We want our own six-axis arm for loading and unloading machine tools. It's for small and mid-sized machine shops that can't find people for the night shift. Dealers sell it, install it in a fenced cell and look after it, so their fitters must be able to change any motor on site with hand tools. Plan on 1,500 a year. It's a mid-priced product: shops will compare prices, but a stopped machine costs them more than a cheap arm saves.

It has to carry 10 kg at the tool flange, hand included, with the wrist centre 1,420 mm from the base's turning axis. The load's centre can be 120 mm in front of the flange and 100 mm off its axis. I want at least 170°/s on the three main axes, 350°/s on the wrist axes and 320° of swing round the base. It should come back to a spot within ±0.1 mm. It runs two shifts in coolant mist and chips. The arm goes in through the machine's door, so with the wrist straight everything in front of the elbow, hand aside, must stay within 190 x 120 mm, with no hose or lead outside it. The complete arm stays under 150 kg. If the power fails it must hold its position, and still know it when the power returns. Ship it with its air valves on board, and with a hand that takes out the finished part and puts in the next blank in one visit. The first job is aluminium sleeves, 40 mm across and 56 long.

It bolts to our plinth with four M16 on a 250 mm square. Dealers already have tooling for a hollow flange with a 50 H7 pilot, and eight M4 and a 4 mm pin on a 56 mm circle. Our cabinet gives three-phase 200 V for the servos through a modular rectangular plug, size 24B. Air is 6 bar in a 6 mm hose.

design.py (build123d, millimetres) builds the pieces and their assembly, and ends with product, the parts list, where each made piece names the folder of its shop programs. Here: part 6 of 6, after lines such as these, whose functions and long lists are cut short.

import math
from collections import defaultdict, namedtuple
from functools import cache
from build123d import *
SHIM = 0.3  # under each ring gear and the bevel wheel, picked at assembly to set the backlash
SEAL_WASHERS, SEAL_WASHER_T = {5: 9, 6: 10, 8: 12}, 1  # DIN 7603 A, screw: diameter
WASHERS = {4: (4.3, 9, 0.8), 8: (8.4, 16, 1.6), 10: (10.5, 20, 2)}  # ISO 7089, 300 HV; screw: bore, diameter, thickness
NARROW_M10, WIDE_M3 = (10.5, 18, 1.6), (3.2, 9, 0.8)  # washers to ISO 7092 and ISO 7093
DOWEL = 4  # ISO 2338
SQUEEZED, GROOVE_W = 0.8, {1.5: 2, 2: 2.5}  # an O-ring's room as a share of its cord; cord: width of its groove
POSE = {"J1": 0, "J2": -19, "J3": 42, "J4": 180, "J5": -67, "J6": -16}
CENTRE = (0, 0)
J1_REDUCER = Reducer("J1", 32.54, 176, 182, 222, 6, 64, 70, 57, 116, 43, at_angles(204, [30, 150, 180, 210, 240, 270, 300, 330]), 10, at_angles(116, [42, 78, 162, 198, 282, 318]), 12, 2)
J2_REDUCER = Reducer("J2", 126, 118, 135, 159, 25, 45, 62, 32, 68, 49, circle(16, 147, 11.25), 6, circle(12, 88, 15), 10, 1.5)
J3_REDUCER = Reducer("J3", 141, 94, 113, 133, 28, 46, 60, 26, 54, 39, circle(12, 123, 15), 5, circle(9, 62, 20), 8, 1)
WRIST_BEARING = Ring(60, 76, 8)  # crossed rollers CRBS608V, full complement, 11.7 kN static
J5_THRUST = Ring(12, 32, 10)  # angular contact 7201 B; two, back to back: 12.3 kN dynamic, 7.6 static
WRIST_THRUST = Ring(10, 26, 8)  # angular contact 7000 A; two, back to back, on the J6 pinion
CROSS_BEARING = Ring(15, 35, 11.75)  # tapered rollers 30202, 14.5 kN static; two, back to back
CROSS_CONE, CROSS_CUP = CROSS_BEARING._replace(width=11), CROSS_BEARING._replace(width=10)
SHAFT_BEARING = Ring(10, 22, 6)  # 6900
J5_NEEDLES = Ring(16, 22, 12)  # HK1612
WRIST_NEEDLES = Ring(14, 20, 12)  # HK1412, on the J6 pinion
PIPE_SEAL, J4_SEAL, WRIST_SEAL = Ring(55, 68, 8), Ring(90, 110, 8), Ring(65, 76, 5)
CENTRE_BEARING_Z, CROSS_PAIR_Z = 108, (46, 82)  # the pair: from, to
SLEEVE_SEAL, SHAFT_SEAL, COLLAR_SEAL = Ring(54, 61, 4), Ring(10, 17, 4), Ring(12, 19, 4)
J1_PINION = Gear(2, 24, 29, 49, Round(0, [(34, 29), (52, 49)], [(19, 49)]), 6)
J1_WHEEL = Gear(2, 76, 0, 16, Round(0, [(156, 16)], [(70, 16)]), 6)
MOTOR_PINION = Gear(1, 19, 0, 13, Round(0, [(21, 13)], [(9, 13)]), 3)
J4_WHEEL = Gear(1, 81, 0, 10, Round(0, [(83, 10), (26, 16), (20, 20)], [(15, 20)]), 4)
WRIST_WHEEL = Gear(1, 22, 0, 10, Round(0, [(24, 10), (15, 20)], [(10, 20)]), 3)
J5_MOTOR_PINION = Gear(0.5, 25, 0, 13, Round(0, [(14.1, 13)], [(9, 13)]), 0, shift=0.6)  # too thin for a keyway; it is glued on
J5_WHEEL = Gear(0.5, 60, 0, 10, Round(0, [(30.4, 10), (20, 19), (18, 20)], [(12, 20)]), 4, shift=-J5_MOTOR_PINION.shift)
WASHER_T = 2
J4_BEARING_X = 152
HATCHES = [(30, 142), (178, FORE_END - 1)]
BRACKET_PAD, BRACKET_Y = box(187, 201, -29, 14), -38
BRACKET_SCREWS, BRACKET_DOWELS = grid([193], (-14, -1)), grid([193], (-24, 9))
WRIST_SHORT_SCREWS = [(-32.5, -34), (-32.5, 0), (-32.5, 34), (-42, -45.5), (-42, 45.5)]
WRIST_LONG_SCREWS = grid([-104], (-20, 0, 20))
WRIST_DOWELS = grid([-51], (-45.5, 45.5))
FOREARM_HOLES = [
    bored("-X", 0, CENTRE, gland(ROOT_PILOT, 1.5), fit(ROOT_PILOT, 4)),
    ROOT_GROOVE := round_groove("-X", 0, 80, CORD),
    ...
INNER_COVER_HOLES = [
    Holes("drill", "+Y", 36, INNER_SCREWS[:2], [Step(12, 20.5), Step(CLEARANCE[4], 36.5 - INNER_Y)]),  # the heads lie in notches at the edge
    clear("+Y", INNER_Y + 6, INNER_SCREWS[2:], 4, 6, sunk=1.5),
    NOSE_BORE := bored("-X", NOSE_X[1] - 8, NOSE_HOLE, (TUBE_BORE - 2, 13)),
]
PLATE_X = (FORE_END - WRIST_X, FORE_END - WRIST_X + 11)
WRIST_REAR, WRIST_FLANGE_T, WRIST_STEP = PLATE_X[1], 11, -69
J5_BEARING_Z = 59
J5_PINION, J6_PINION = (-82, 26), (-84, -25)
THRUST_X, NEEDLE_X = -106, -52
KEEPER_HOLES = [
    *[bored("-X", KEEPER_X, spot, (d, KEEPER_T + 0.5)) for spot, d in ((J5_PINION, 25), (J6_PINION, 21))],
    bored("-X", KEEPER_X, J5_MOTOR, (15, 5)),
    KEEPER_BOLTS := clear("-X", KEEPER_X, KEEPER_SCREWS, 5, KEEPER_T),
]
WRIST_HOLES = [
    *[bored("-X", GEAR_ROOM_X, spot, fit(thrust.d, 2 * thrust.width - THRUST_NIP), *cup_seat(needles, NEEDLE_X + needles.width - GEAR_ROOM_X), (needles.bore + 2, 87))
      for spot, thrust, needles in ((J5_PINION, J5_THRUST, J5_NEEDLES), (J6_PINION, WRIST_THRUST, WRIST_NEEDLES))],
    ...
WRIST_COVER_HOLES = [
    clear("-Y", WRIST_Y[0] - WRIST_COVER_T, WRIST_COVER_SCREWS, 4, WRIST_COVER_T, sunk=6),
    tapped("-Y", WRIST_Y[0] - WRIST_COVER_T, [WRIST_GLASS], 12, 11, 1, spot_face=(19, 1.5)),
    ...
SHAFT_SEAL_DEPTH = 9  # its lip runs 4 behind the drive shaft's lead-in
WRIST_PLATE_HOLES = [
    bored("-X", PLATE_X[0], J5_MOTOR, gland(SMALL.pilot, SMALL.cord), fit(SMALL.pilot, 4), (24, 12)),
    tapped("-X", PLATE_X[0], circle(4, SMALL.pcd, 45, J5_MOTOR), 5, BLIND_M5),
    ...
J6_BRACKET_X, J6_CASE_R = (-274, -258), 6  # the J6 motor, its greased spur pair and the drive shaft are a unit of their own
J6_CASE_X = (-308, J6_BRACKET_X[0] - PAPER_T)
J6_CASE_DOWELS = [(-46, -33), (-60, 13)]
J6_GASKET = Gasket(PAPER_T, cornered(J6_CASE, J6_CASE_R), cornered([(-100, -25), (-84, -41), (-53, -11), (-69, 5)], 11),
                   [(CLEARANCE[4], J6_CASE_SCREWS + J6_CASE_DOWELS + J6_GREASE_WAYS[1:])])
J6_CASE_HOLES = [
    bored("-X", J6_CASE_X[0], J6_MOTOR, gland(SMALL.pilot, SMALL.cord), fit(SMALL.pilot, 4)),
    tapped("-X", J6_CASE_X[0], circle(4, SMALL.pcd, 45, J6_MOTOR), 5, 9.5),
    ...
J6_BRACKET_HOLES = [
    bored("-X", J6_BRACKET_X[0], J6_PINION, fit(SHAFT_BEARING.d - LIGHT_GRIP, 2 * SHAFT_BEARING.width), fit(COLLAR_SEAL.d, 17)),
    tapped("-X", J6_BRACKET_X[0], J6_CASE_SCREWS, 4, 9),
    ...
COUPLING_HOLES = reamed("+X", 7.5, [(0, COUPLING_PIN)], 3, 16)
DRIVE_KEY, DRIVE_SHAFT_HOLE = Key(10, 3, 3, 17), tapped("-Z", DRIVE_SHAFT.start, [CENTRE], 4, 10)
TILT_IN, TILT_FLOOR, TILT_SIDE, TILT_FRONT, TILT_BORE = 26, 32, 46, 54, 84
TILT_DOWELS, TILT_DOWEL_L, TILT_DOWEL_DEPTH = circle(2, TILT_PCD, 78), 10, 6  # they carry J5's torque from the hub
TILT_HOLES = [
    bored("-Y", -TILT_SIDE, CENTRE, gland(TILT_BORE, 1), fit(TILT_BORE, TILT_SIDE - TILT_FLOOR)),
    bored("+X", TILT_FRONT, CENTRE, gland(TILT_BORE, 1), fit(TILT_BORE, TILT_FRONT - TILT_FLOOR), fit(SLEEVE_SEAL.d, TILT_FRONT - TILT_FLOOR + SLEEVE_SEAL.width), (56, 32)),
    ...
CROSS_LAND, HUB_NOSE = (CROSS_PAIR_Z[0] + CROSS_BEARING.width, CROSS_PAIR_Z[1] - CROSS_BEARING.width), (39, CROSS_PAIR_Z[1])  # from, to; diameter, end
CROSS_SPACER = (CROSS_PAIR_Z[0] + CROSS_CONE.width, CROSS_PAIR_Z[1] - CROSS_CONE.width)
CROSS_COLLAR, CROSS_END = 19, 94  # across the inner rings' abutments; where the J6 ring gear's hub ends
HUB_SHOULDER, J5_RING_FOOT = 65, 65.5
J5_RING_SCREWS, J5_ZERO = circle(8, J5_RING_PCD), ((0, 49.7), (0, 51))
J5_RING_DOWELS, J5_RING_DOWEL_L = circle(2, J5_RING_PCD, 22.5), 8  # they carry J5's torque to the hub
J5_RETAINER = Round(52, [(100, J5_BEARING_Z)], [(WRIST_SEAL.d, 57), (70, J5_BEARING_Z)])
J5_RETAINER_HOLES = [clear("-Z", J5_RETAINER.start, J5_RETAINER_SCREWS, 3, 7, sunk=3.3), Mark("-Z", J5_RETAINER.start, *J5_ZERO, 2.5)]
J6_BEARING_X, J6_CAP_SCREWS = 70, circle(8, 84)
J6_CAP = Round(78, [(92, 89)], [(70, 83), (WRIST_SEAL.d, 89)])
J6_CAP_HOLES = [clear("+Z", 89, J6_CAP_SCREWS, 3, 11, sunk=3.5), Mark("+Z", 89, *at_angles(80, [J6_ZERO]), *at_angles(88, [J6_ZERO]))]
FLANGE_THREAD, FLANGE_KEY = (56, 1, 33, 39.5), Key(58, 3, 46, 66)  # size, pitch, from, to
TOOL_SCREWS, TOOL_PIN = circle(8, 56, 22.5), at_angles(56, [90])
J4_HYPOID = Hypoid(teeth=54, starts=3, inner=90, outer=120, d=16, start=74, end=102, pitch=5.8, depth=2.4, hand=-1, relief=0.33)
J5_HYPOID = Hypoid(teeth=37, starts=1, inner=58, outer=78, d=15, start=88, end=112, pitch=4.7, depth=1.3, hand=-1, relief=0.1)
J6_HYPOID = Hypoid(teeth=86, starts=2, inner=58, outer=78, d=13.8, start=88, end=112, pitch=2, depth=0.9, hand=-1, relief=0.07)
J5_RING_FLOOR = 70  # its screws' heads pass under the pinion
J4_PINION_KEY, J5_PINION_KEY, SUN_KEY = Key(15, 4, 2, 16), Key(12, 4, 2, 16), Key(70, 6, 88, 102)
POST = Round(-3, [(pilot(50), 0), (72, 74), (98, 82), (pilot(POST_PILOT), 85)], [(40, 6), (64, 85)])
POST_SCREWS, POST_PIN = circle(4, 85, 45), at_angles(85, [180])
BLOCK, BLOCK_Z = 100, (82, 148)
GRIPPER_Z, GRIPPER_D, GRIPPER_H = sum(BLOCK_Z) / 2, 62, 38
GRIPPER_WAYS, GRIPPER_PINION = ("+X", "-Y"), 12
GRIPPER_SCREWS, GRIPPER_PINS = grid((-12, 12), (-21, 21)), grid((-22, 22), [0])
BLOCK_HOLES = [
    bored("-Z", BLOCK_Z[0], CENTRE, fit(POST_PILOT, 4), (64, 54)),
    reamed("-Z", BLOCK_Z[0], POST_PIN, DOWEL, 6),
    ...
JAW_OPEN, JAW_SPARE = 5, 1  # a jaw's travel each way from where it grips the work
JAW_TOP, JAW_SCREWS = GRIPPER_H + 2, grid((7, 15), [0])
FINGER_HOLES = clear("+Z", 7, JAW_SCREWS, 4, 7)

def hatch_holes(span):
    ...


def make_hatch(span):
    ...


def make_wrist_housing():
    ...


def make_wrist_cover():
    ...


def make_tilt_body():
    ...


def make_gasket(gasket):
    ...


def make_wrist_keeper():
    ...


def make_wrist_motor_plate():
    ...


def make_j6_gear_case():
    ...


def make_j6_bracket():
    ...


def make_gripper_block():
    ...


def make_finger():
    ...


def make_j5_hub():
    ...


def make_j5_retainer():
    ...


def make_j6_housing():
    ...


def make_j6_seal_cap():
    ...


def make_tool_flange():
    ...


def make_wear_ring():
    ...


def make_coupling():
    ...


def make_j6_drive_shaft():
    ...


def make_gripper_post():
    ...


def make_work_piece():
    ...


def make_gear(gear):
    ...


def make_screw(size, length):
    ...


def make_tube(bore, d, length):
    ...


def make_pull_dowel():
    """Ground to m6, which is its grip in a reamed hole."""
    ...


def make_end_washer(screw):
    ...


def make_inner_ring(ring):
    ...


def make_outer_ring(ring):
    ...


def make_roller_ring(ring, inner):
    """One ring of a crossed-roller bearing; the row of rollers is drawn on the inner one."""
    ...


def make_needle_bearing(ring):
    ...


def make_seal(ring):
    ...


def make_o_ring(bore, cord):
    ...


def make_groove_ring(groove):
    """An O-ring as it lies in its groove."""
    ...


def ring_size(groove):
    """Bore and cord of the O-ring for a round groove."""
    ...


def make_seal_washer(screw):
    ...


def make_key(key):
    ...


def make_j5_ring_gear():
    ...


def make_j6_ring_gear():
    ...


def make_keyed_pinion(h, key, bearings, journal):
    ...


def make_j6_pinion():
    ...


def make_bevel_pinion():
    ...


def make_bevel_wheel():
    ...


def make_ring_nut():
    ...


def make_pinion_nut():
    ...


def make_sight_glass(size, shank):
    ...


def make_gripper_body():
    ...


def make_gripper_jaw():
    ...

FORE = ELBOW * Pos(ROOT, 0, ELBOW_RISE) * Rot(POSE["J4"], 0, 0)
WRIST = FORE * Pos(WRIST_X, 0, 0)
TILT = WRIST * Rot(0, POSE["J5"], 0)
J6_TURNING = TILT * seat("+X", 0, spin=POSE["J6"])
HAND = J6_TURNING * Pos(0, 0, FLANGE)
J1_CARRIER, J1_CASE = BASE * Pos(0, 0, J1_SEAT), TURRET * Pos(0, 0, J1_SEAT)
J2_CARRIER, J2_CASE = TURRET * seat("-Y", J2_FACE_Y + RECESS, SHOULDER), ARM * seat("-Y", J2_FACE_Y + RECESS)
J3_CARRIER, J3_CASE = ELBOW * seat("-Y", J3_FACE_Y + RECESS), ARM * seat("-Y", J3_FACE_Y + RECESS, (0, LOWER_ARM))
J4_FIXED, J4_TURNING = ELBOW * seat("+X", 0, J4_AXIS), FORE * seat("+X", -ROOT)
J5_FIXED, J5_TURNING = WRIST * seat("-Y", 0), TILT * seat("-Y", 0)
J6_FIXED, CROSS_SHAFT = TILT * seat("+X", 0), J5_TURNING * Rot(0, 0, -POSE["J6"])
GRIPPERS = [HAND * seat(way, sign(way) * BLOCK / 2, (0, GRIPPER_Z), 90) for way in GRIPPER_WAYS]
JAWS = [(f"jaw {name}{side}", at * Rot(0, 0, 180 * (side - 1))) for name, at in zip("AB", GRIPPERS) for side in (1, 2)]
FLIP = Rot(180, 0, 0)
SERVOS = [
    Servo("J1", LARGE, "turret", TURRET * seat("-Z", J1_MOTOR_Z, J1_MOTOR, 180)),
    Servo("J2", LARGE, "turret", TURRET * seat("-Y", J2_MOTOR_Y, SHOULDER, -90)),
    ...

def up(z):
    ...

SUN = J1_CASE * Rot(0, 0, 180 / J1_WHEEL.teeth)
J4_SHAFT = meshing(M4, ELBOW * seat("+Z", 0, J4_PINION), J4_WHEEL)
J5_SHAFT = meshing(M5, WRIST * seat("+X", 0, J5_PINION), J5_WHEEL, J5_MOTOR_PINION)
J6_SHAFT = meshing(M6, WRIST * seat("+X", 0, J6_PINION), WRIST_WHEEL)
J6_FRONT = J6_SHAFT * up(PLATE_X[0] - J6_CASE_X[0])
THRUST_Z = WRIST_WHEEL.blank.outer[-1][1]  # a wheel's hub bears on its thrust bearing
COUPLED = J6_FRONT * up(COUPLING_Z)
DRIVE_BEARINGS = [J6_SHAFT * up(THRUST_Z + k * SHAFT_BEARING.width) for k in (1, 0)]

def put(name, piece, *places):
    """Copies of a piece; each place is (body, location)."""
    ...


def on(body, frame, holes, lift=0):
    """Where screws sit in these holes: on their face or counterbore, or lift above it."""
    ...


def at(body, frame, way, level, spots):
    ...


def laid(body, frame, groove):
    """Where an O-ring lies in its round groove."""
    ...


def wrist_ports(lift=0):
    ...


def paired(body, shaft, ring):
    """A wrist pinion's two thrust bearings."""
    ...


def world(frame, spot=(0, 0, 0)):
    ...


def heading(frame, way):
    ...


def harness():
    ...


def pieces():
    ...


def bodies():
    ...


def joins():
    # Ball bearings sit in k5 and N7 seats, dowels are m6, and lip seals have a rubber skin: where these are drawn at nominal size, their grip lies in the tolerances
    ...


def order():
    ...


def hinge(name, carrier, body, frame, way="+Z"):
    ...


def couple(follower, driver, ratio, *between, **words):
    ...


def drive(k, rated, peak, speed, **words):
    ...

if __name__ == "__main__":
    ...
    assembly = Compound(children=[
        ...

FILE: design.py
        *put("Inner cover long screw", make_screw(4, 50), *on("forearm", FORE, INNER_COVER_HOLES[0])),  # Inner cover long screw
        *put("Inner cover screw", make_screw(4, 12), *on("forearm", FORE, INNER_COVER_HOLES[1])),  # Inner cover screw
        *put("Rear hatch", make_hatch(HATCHES[0]), ("forearm", FORE)),  # Rear hatch
        *put("Front hatch", make_hatch(HATCHES[1]), ("forearm", FORE)),  # Front hatch
        *put("Hatch screw", make_screw(4, 10), *[place for span in HATCHES for place in on("forearm", FORE, hatch_holes(span))]),  # Hatch screw
        *put("Wrist motor plate", make_wrist_motor_plate(), ("forearm", WRIST)),  # Wrist motor plate
        *put("Wrist plate O-ring", make_groove_ring(WRIST_PLATE_GROOVE), ("forearm", WRIST)),  # Wrist plate O-ring
        *put("Wrist dowel", make_tube(0, DOWEL, 24), *at("forearm", WRIST, "+X", PLATE_X[0] - 7, WRIST_DOWELS)),  # Wrist dowel
        *put("Wrist housing", make_wrist_housing(), ("forearm", WRIST)),  # Wrist housing
        *put("Wrist screw", make_screw(4, 30), *at("forearm", WRIST, "+X", WRIST_REAR + WRIST_FLANGE_T, WRIST_SHORT_SCREWS)),  # Wrist screw
        *put("Wrist long washer", make_tube(*WASHERS[4]), *at("forearm", WRIST, "+X", WRIST_STEP, WRIST_LONG_SCREWS)),  # Wrist long washer
        *put("Wrist long screw", make_screw(4, 80), *at("forearm", WRIST, "+X", WRIST_STEP + WASHERS[4][2], WRIST_LONG_SCREWS)),  # Wrist long screw
        *put("J5 hypoid pinion", make_keyed_pinion(J5_HYPOID, J5_PINION_KEY, 2 * J5_THRUST.width, J5_NEEDLES.bore), ("J5 pinion", J5_SHAFT)),  # J5 hypoid pinion
        *put("J5 needle bearing", make_needle_bearing(J5_NEEDLES), *at("forearm", WRIST, "+X", NEEDLE_X, [J5_PINION])),  # J5 needle bearing
        *put("J5 thrust bearing outer", make_outer_ring(J5_THRUST), *paired("forearm", J5_SHAFT, J5_THRUST)),  # J5 thrust bearing outer
        *put("J5 thrust bearing inner", make_inner_ring(J5_THRUST), *paired("J5 pinion", J5_SHAFT, J5_THRUST)),  # J5 thrust bearing inner
        *put("J6 hypoid pinion", make_j6_pinion(), ("J6 pinion", J6_FRONT)),  # J6 hypoid pinion
        *put("Wrist needle bearing", make_needle_bearing(WRIST_NEEDLES), *at("forearm", WRIST, "+X", NEEDLE_X, [J6_PINION])),  # Wrist needle bearing
        *put("Wrist thrust bearing outer", make_outer_ring(WRIST_THRUST), *paired("forearm", J6_FRONT, WRIST_THRUST)),  # Wrist thrust bearing outer
        *put("Wrist thrust bearing inner", make_inner_ring(WRIST_THRUST), *paired("J6 pinion", J6_FRONT, WRIST_THRUST)),  # Wrist thrust bearing inner
        *put("Wrist keeper", make_wrist_keeper(), ("forearm", WRIST)),  # Wrist keeper
        *put("Wrist keeper screw", make_screw(5, 20), *on("forearm", WRIST, KEEPER_BOLTS)),  # Wrist keeper screw
        *put("J5 wheel", make_gear(J5_WHEEL), ("J5 pinion", J5_SHAFT)),  # J5 wheel
        *put("J5 wheel key", make_key(J5_PINION_KEY), ("J5 pinion", J5_SHAFT)),  # J5 wheel key
        *put("J5 wheel washer", make_end_washer(5), ("J5 pinion", J5_SHAFT * FLIP)),  # J5 wheel washer
        *put("J5 wheel screw", make_screw(5, 12), ("J5 pinion", J5_SHAFT * FLIP * up(WASHER_T))),  # J5 wheel screw
        *put("Wrist wheel", make_gear(WRIST_WHEEL), ("J6 pinion", J6_SHAFT)),  # Wrist wheel
        *put("Wrist wheel key", make_key(DRIVE_KEY), ("J6 pinion", J6_SHAFT)),  # Wrist wheel key
        *put("Wrist washer", make_end_washer(4), ("J6 pinion", J6_SHAFT * FLIP)),  # Wrist washer
        *put("Wrist end screw", make_screw(4, 10), ("J6 pinion", J6_SHAFT * FLIP * up(WASHER_T))),  # Wrist end screw
        *put("Coupling", make_coupling(), ("J6 pinion", COUPLED)),  # Coupling
        *put("Coupling pin", make_tube(0, 3, 14), *at("J6 pinion", COUPLED, "+X", -7, COUPLING_HOLES.spots)),  # Coupling pin
        *put("J6 drive shaft", make_j6_drive_shaft(), ("J6 pinion", J6_SHAFT)),  # J6 drive shaft
        *put("Drive shaft seal", make_seal(SHAFT_SEAL), *at("forearm", WRIST, "+X", PLATE_X[1] - SHAFT_SEAL_DEPTH, [J6_PINION])),  # Drive shaft seal
        *put("Collar seal", make_seal(COLLAR_SEAL), *at("forearm", WRIST, "-X", J6_BRACKET_X[1], [J6_PINION])),  # Collar seal
        *put("Drive shaft bearing outer", make_outer_ring(SHAFT_BEARING), *[("forearm", place) for place in DRIVE_BEARINGS]),  # Drive shaft bearing outer
        *put("Drive shaft bearing inner", make_inner_ring(SHAFT_BEARING), *[("J6 pinion", place) for place in DRIVE_BEARINGS]),  # Drive shaft bearing inner
        *put("J6 gear case", make_j6_gear_case(), ("forearm", WRIST)),  # J6 gear case
        *put("J6 bracket", make_j6_bracket(), ("forearm", WRIST)),  # J6 bracket
        *put("J6 case screw", make_screw(4, 30), *on("forearm", WRIST, J6_CASE_BOLTS)),  # J6 case screw
        *put("J6 bracket screw", make_screw(5, 16), *on("forearm", FORE, BRACKET_BOLTS)),  # J6 bracket screw
        *put("J6 bracket dowel", make_pull_dowel(), *at("forearm", FORE, "+Y", BRACKET_Y - 7, BRACKET_DOWELS)),  # J6 bracket dowel
        *put("J6 case dowel", make_tube(0, DOWEL, 12), *at("forearm", WRIST, "-X", J6_BRACKET_X[0] + 6, J6_CASE_DOWELS)),  # J6 case dowel
        *put("J6 case gasket", make_gasket(J6_GASKET), *at("forearm", WRIST, "+X", J6_CASE_X[1], [CENTRE])),  # J6 case gasket
        *put("J6 bearing washer", make_tube(*WIDE_M3), *on("forearm", WRIST, J6_BEARING_BOLT)),  # J6 bearing washer
        *put("J6 bearing screw", make_screw(3, 6), *on("forearm", WRIST, J6_BEARING_BOLT, WIDE_M3[2])),  # J6 bearing screw
        *put("J6 pinion nut", make_pinion_nut(), ("J6 pinion", J6_FRONT * up(THRUST_Z) * FLIP)),  # J6 pinion nut
        *put("Wrist bearing outer", make_roller_ring(WRIST_BEARING, False), ("forearm", J5_FIXED * up(J5_BEARING_Z)), ("wrist", J6_FIXED * up(J6_BEARING_X))),  # Wrist bearing outer
        *put("Wrist bearing inner", make_roller_ring(WRIST_BEARING, True), ("wrist", J5_FIXED * up(J5_BEARING_Z)), ("flange", J6_FIXED * up(J6_BEARING_X))),  # Wrist bearing inner
        *put("J5 retainer", make_j5_retainer(), ("forearm", J5_FIXED)),  # J5 retainer
        *put("J5 retainer O-ring", make_o_ring(*ring_size(RETAINER_GROOVE)), laid("forearm", WRIST, RETAINER_GROOVE)),  # J5 retainer O-ring
        *put("J5 retainer screw", make_screw(3, 10), *on("forearm", J5_FIXED, J5_RETAINER_HOLES[0])),  # J5 retainer screw
        *put("Wrist seal", make_seal(WRIST_SEAL), ("forearm", J5_FIXED * up(J5_RETAINER.start)), ("wrist", J6_FIXED * up(J6_CAP.inner[0][1] + WRIST_SEAL.width) * FLIP)),  # Wrist seal
        *put("J5 hub", make_j5_hub(), ("wrist", J5_TURNING)),  # J5 hub
        *put("J5 shim", make_tube(WRIST_BEARING.bore + 0.1, 66, SHIM), ("wrist", J5_TURNING * up(J5_BEARING_Z + WRIST_BEARING.width))),  # J5 shim
        *put("J5 ring gear", make_j5_ring_gear(), ("wrist", J5_TURNING)),  # J5 ring gear
        *put("J5 ring screw", make_screw(4, 10), *at("wrist", J5_TURNING, "+Z", J5_RING_FLOOR, J5_RING_SCREWS)),  # J5 ring screw
        *put("J5 ring dowel", make_tube(0, DOWEL, J5_RING_DOWEL_L), *at("wrist", J5_TURNING, "+Z", HUB_SHOULDER - J5_RING_DOWEL_L / 2, J5_RING_DOWELS)),  # J5 ring dowel
        *put("Cross shaft bearing outer", make_outer_ring(CROSS_CUP), *[("wrist", J5_TURNING * up(z)) for z in (CROSS_LAND[0] - CROSS_CUP.width, CROSS_LAND[1])]),  # Cross shaft bearing outer
        *put("Cross shaft bearing inner", make_inner_ring(CROSS_CONE), *[("cross shaft", J5_TURNING * up(z)) for z in (CROSS_PAIR_Z[0], CROSS_SPACER[1])]),  # Cross shaft bearing inner
        *put("Cross shaft spacer", make_tube(CROSS_BEARING.bore + 0.1, CROSS_COLLAR, CROSS_SPACER[1] - CROSS_SPACER[0]), ("cross shaft", CROSS_SHAFT * up(CROSS_SPACER[0]))),  # Cross shaft spacer
        *put("J6 shim", make_tube(CROSS_BEARING.bore + 0.1, CROSS_COLLAR, SHIM), ("cross shaft", CROSS_SHAFT * up(HUB_NOSE[1]))),  # J6 shim
        *put("Bevel pinion", make_bevel_pinion(), ("cross shaft", CROSS_SHAFT)),  # Bevel pinion
        *put("J6 ring gear", make_j6_ring_gear(), ("cross shaft", CROSS_SHAFT)),  # J6 ring gear
        *put("Cross shaft washer", make_end_washer(5), ("cross shaft", CROSS_SHAFT * up(CROSS_END))),  # Cross shaft washer
        *put("Cross shaft screw", make_screw(5, 12), ("cross shaft", CROSS_SHAFT * up(CROSS_END + WASHER_T))),  # Cross shaft screw
        *put("Wrist cover", make_wrist_cover(), ("forearm", WRIST)),  # Wrist cover
        *put("Wrist cover O-ring", make_o_ring(*ring_size(COVER_GROOVE)), laid("forearm", WRIST, COVER_GROOVE)),  # Wrist cover O-ring
        *put("Wrist cover screw", make_screw(4, 10), *on("forearm", WRIST, WRIST_COVER_HOLES[0])),  # Wrist cover screw
        *put("Wrist sight glass", make_sight_glass(12, 5), *on("forearm", WRIST, WRIST_COVER_HOLES[1])),  # Wrist sight glass
        *put("Wrist port washer", make_seal_washer(6), *wrist_ports()),  # Wrist port washer
        *put("Wrist port plug", make_screw(6, 8), *wrist_ports(SEAL_WASHER_T)),  # Wrist port plug
        *put("Tilt body", make_tilt_body(), ("wrist", TILT)),  # Tilt body
        *put("Tilt body O-ring", make_o_ring(TILT_BORE + 1, 1), ("wrist", J5_TURNING * up(TILT_SIDE - SQUEEZED / 2)), ("wrist", J6_FIXED * up(TILT_FRONT - SQUEEZED / 2))),  # Tilt body O-ring
        *put("Tilt body screw", make_screw(4, 20), *on("wrist", TILT, TILT_BOLTS)),  # Tilt body screw
        *put("Tilt body dowel", make_tube(0, DOWEL, TILT_DOWEL_L), *at("wrist", J5_TURNING, "+Z", TILT_SIDE - TILT_DOWEL_DEPTH, TILT_DOWELS)),  # Tilt body dowel
        *put("Sleeve seal", make_seal(SLEEVE_SEAL), ("wrist", J6_FIXED * up(TILT_FLOOR - SLEEVE_SEAL.width))),  # Sleeve seal
        *put("J6 housing", make_j6_housing(), ("wrist", J6_FIXED)),  # J6 housing
        *put("J6 housing screw", make_screw(4, 30), *on("wrist", TILT, J6_HOUSING_BOLTS)),  # J6 housing screw
        *put("J6 seal cap", make_j6_seal_cap(), ("wrist", J6_FIXED)),  # J6 seal cap
        *put("J6 cap O-ring", make_o_ring(WRIST_BEARING.d + 1, 1), ("wrist", J6_FIXED * up(J6_CAP.start - SQUEEZED / 2))),  # J6 cap O-ring
        *put("J6 cap screw", make_screw(3, 12), *on("wrist", J6_FIXED, J6_CAP_HOLES[0])),  # J6 cap screw
        *put("Tool flange", make_tool_flange(), ("flange", J6_TURNING)),  # Tool flange
        *put("Bevel wheel", make_bevel_wheel(), ("flange", J6_TURNING)),  # Bevel wheel
        *put("Bevel shim", make_tube(FLANGE_KEY.shaft + 0.1, 66, SHIM), ("flange", J6_TURNING * up(J6_BEARING_X - SHIM))),  # Bevel shim
        *put("Bevel wheel key", make_key(FLANGE_KEY), ("flange", J6_TURNING)),  # Bevel wheel key
        *put("Ring nut", make_ring_nut(), ("flange", J6_TURNING)),  # Ring nut
        *put("Wear ring", make_wear_ring(), ("flange", J6_TURNING)),  # Wear ring
        *put("Gripper post", make_gripper_post(), ("flange", HAND)),  # Gripper post
        *put("Hand dowel", make_tube(0, DOWEL, 10), *at("flange", HAND, "-Z", 5, TOOL_PIN), *at("flange", HAND, "+Z", BLOCK_Z[0] - 5, POST_PIN),
             *[place for gripper in GRIPPERS for place in at("flange", gripper, "+Z", -5, GRIPPER_PINS)]),  # Hand dowel
        *put("Tool screw", make_screw(4, 12), *at("flange", HAND, "+Z", POST.inner[0][1], TOOL_SCREWS)),  # Tool screw
        *put("Gripper block", make_gripper_block(), ("flange", HAND)),  # Gripper block
        *put("Post screw", make_screw(5, 50), *on("flange", HAND, POST_BOLTS)),  # Post screw
        *put("Gripper", make_gripper_body(), *[("flange", gripper) for gripper in GRIPPERS]),  # Gripper
        *put("Gripper screw", make_screw(5, 40), *[place for gripper in GRIPPERS for place in at("flange", gripper, "+Z", GRIPPER_H - 7, GRIPPER_SCREWS)]),  # Gripper screw
        *put("Gripper pinion", make_tube(0, GRIPPER_PINION, 6), *[(f"pinion {name}", gripper * up(17.9)) for name, gripper in zip("AB", GRIPPERS)]),  # Gripper pinion
        *put("Gripper jaw", make_gripper_jaw(), *JAWS),  # Gripper jaw
        *put("Finger", make_finger(), *[(body, jaw * up(JAW_TOP)) for body, jaw in JAWS]),  # Finger
        *put("Finger screw", make_screw(4, 12), *[place for body, jaw in JAWS for place in on(body, jaw * up(JAW_TOP), FINGER_HOLES)]),  # Finger screw
        *put("Work piece", make_work_piece(), ("flange", GRIPPERS[0] * up(JAW_TOP + 14))),  # Work piece
    ])

    product = {
        "name": "Six-axis machine-tending arm",
        "yearly": 1500,
        "pieces": pieces(),
        "bodies": bodies(),
        "joins": joins(),
        "joints": [
            hinge("J1", "base", "turret", J1_CASE),
            hinge("J2", "turret", "lower arm", J2_CASE, "-Z"),
            hinge("J3", "lower arm", "elbow", J3_CASE, "-Z"),
            hinge("J4", "elbow", "forearm", J4_FIXED * up(J4_BEARING_X)),
            hinge("J5", "forearm", "wrist", WRIST, "+Y"),
            hinge("J6", "wrist", "flange", J6_FIXED * up(J6_BEARING_X)),
            # J2's rotor runs in its motor on the turret; as it lies on the joint's axis, its turns are counted here from the lower arm
            *[hinge(f"{servo.joint} rotor", "lower arm" if servo.joint == "J2" else servo.link, f"{servo.joint} rotor", servo.at) for servo in SERVOS],
            hinge("centre gear", "turret", "centre gear", SUN * up(CENTRE_BEARING_Z)),
            hinge("J4 pinion", "elbow", "J4 pinion", J4_SHAFT),
            hinge("J5 pinion", "forearm", "J5 pinion", J5_SHAFT),
            hinge("J6 pinion", "forearm", "J6 pinion", J6_FRONT),
            hinge("cross shaft", "wrist", "cross shaft", CROSS_SHAFT * up(TILT_SIDE)),
            *[hinge(f"pinion {name}", "flange", f"pinion {name}", gripper * up(21)) for name, gripper in zip("AB", GRIPPERS)],
            *[{"name": body, "type": "slide", "on": "flange", "moves": body, "at": world(jaw, (0, 0, GRIPPER_H)), "axis": heading(jaw, "+X"),
               "range": [-JAW_SPARE * ("B" in body), JAW_OPEN]} for body, jaw in JAWS],  # the work stops gripper A
        ],
        "couples": [
            couple("centre gear", "J1", -J1_REDUCER.ratio, "J1 reducer input gear-1", "J1 reducer crank-1", unit=True),
            couple("J1 rotor", "centre gear", J1_WHEEL.teeth / J1_PINION.teeth, "J1 pinion-1", "Centre gear-1"),
            couple("J2 rotor", "J2", J2_REDUCER.ratio, "J2 reducer input gear-1", "J2 reducer crank-1", unit=True),
            couple("J3 rotor", "J3", 1 - J3_REDUCER.ratio, "J3 reducer input gear-1", "J3 reducer crank-1", unit=True),
            couple("J4 pinion", "J4", J4_HYPOID[0] / J4_HYPOID[1], "J4 hypoid pinion-1", "J4 ring gear-1", unit=True),
            couple("J4 rotor", "J4 pinion", -J4_WHEEL.teeth / MOTOR_PINION.teeth, "Motor pinion-1", "J4 wheel-1"),
            couple("J5 pinion", "J5", J5_HYPOID[0] / J5_HYPOID[1], "J5 hypoid pinion-1", "J5 ring gear-1", unit=True),
            couple("J5 rotor", "J5 pinion", -J5_WHEEL.teeth / J5_MOTOR_PINION.teeth, "J5 motor pinion-1", "J5 wheel-1"),
            couple("cross shaft", "J6", -1, "Bevel pinion-1", "Bevel wheel-1"),
            # Tilting J5 also turns the J6 pinion, and the controller makes up for it; this couple holds for J5 at rest
            couple("J6 pinion", "cross shaft", J6_HYPOID[0] / J6_HYPOID[1], "J6 hypoid pinion-1", "J6 ring gear-1", unit=True),
            couple("J6 rotor", "J6 pinion", -WRIST_WHEEL.teeth / MOTOR_PINION.teeth, "Motor pinion-2", "Wrist wheel-1"),
            *[link for k, name in enumerate("AB", 1) for link in (
                couple(f"pinion {name}", f"jaw {name}1", math.degrees(2 / GRIPPER_PINION), f"Gripper pinion-{k}", f"Gripper jaw-{2 * k - 1}", unit=True),
                couple(f"jaw {name}2", f"pinion {name}", math.radians(GRIPPER_PINION / 2), f"Gripper jaw-{2 * k}", f"Gripper pinion-{k}", unit=True))],
        ],
        # Ratios are 103, 125, 140, 77, 89 and 50 to 1: at full speed the motors turn at 3600, 3960, 4900, 5120, 5920 and 4980 rpm.
        # J1 and J2 are rated by their reducers, J3 by its motor's 2 N m at 80 % efficiency, the wrist by 0.65 N m at 70, 62 and 60 %.
        # The amplifier limits the peaks of J1 to J3 to their reducers', and those of J5 and J6 to 100 and 40 N m.
        # J5's thrust bearings carry 1.2 kN with the load fully to one side, which gives 20,000 h at a quarter of full speed, and 3.8 kN of their static 7.6 at the peak.
        # J2 holds 480 N m stretched out with 10 kg on top of hand and valve box: over the mean torque for the reducer's rated life, and 550 under its peak.
        "drives": [
            drive(1, 490, 1225, 210), drive(2, 412, 1029, 190), drive(3, 220, 612, 210),
            drive(4, 35, 130, 400), drive(5, 36, 100, 400), drive(6, 19, 40, 600, **{"with": "J5"}),
            *[{"joint": f"jaw {name}1", "by": [f"Gripper-{k}", f"Gripper jaw-{2 * k - 1}"], "rated": 250, "peak": 250, "speed": 100} for k, name in enumerate("AB", 1)],
        ],
        "tools": [{"on": "Tool flange-1", "at": world(HAND), "payload_kg": 10}],
        # Rails, all from the controller's cabinet through the main plug:
        #   three-phase 200 V from the six-axis amplifier, a power lead to each motor: J1, J2 11 A (45 peak), J3 3.3 A (11), J4 to J6 2.9 A (11)
        #   90 V DC from the brake relays, 0.4 A a brake: leads of their own to J1 and J2, two cores of the power lead to J3 to J6
        #   5 V, 0.1 A and an RS-485 pair from the servo card to each encoder board, by its encoder lead; 6 V from the four cells keeps the count
        #   24 V, 1 A from the robot outputs, by the hand cable to the valve block; air at 6 bar from the base's fitting, by the blue hose
        #   protective earth to the lug on the connector plate and, by a core of each power lead, to the lug in each motor's shield; a second conductor goes to the base's earth screw
        # The breaker and the fuses of these rails are in the cabinet. The arm works behind a fence with an interlocked gate.
        # The stop buttons are on the cabinet and its pendant: their two channels drop the amplifier's contactors and the brake relays.
        "cables": harness(),
        "order": order(),
        "show": [
            {"move": {"J2": -5, "J3": 35, "J5": 7}, "seconds": 0.9},
            {"move": {"jaw B1": JAW_OPEN}, "seconds": 0.3},
            {"move": {"J2": 22, "J3": 8, "J5": 7, "J6": 16}, "seconds": 0.9},
            {"move": {"jaw B1": 0}, "seconds": 0.3},
            {"move": {"J2": 0, "J3": -10, "J5": -10, "J6": -90}, "seconds": 0.9},
            {"move": {"J1": 100, "J2": 35, "J3": -30, "J4": -180, "J5": 129, "J6": 280}, "seconds": 1.7},
            {"move": {"J2": 55, "J3": -20, "J5": 99}, "seconds": 0.7},
            {"move": {joint: 0 for joint in POSE}, "seconds": 1.8},
        ],
        "stands": False,
        "mounted": ["Base-1"],
        "spec": {"grams": 136000, "volts": 200},
    }
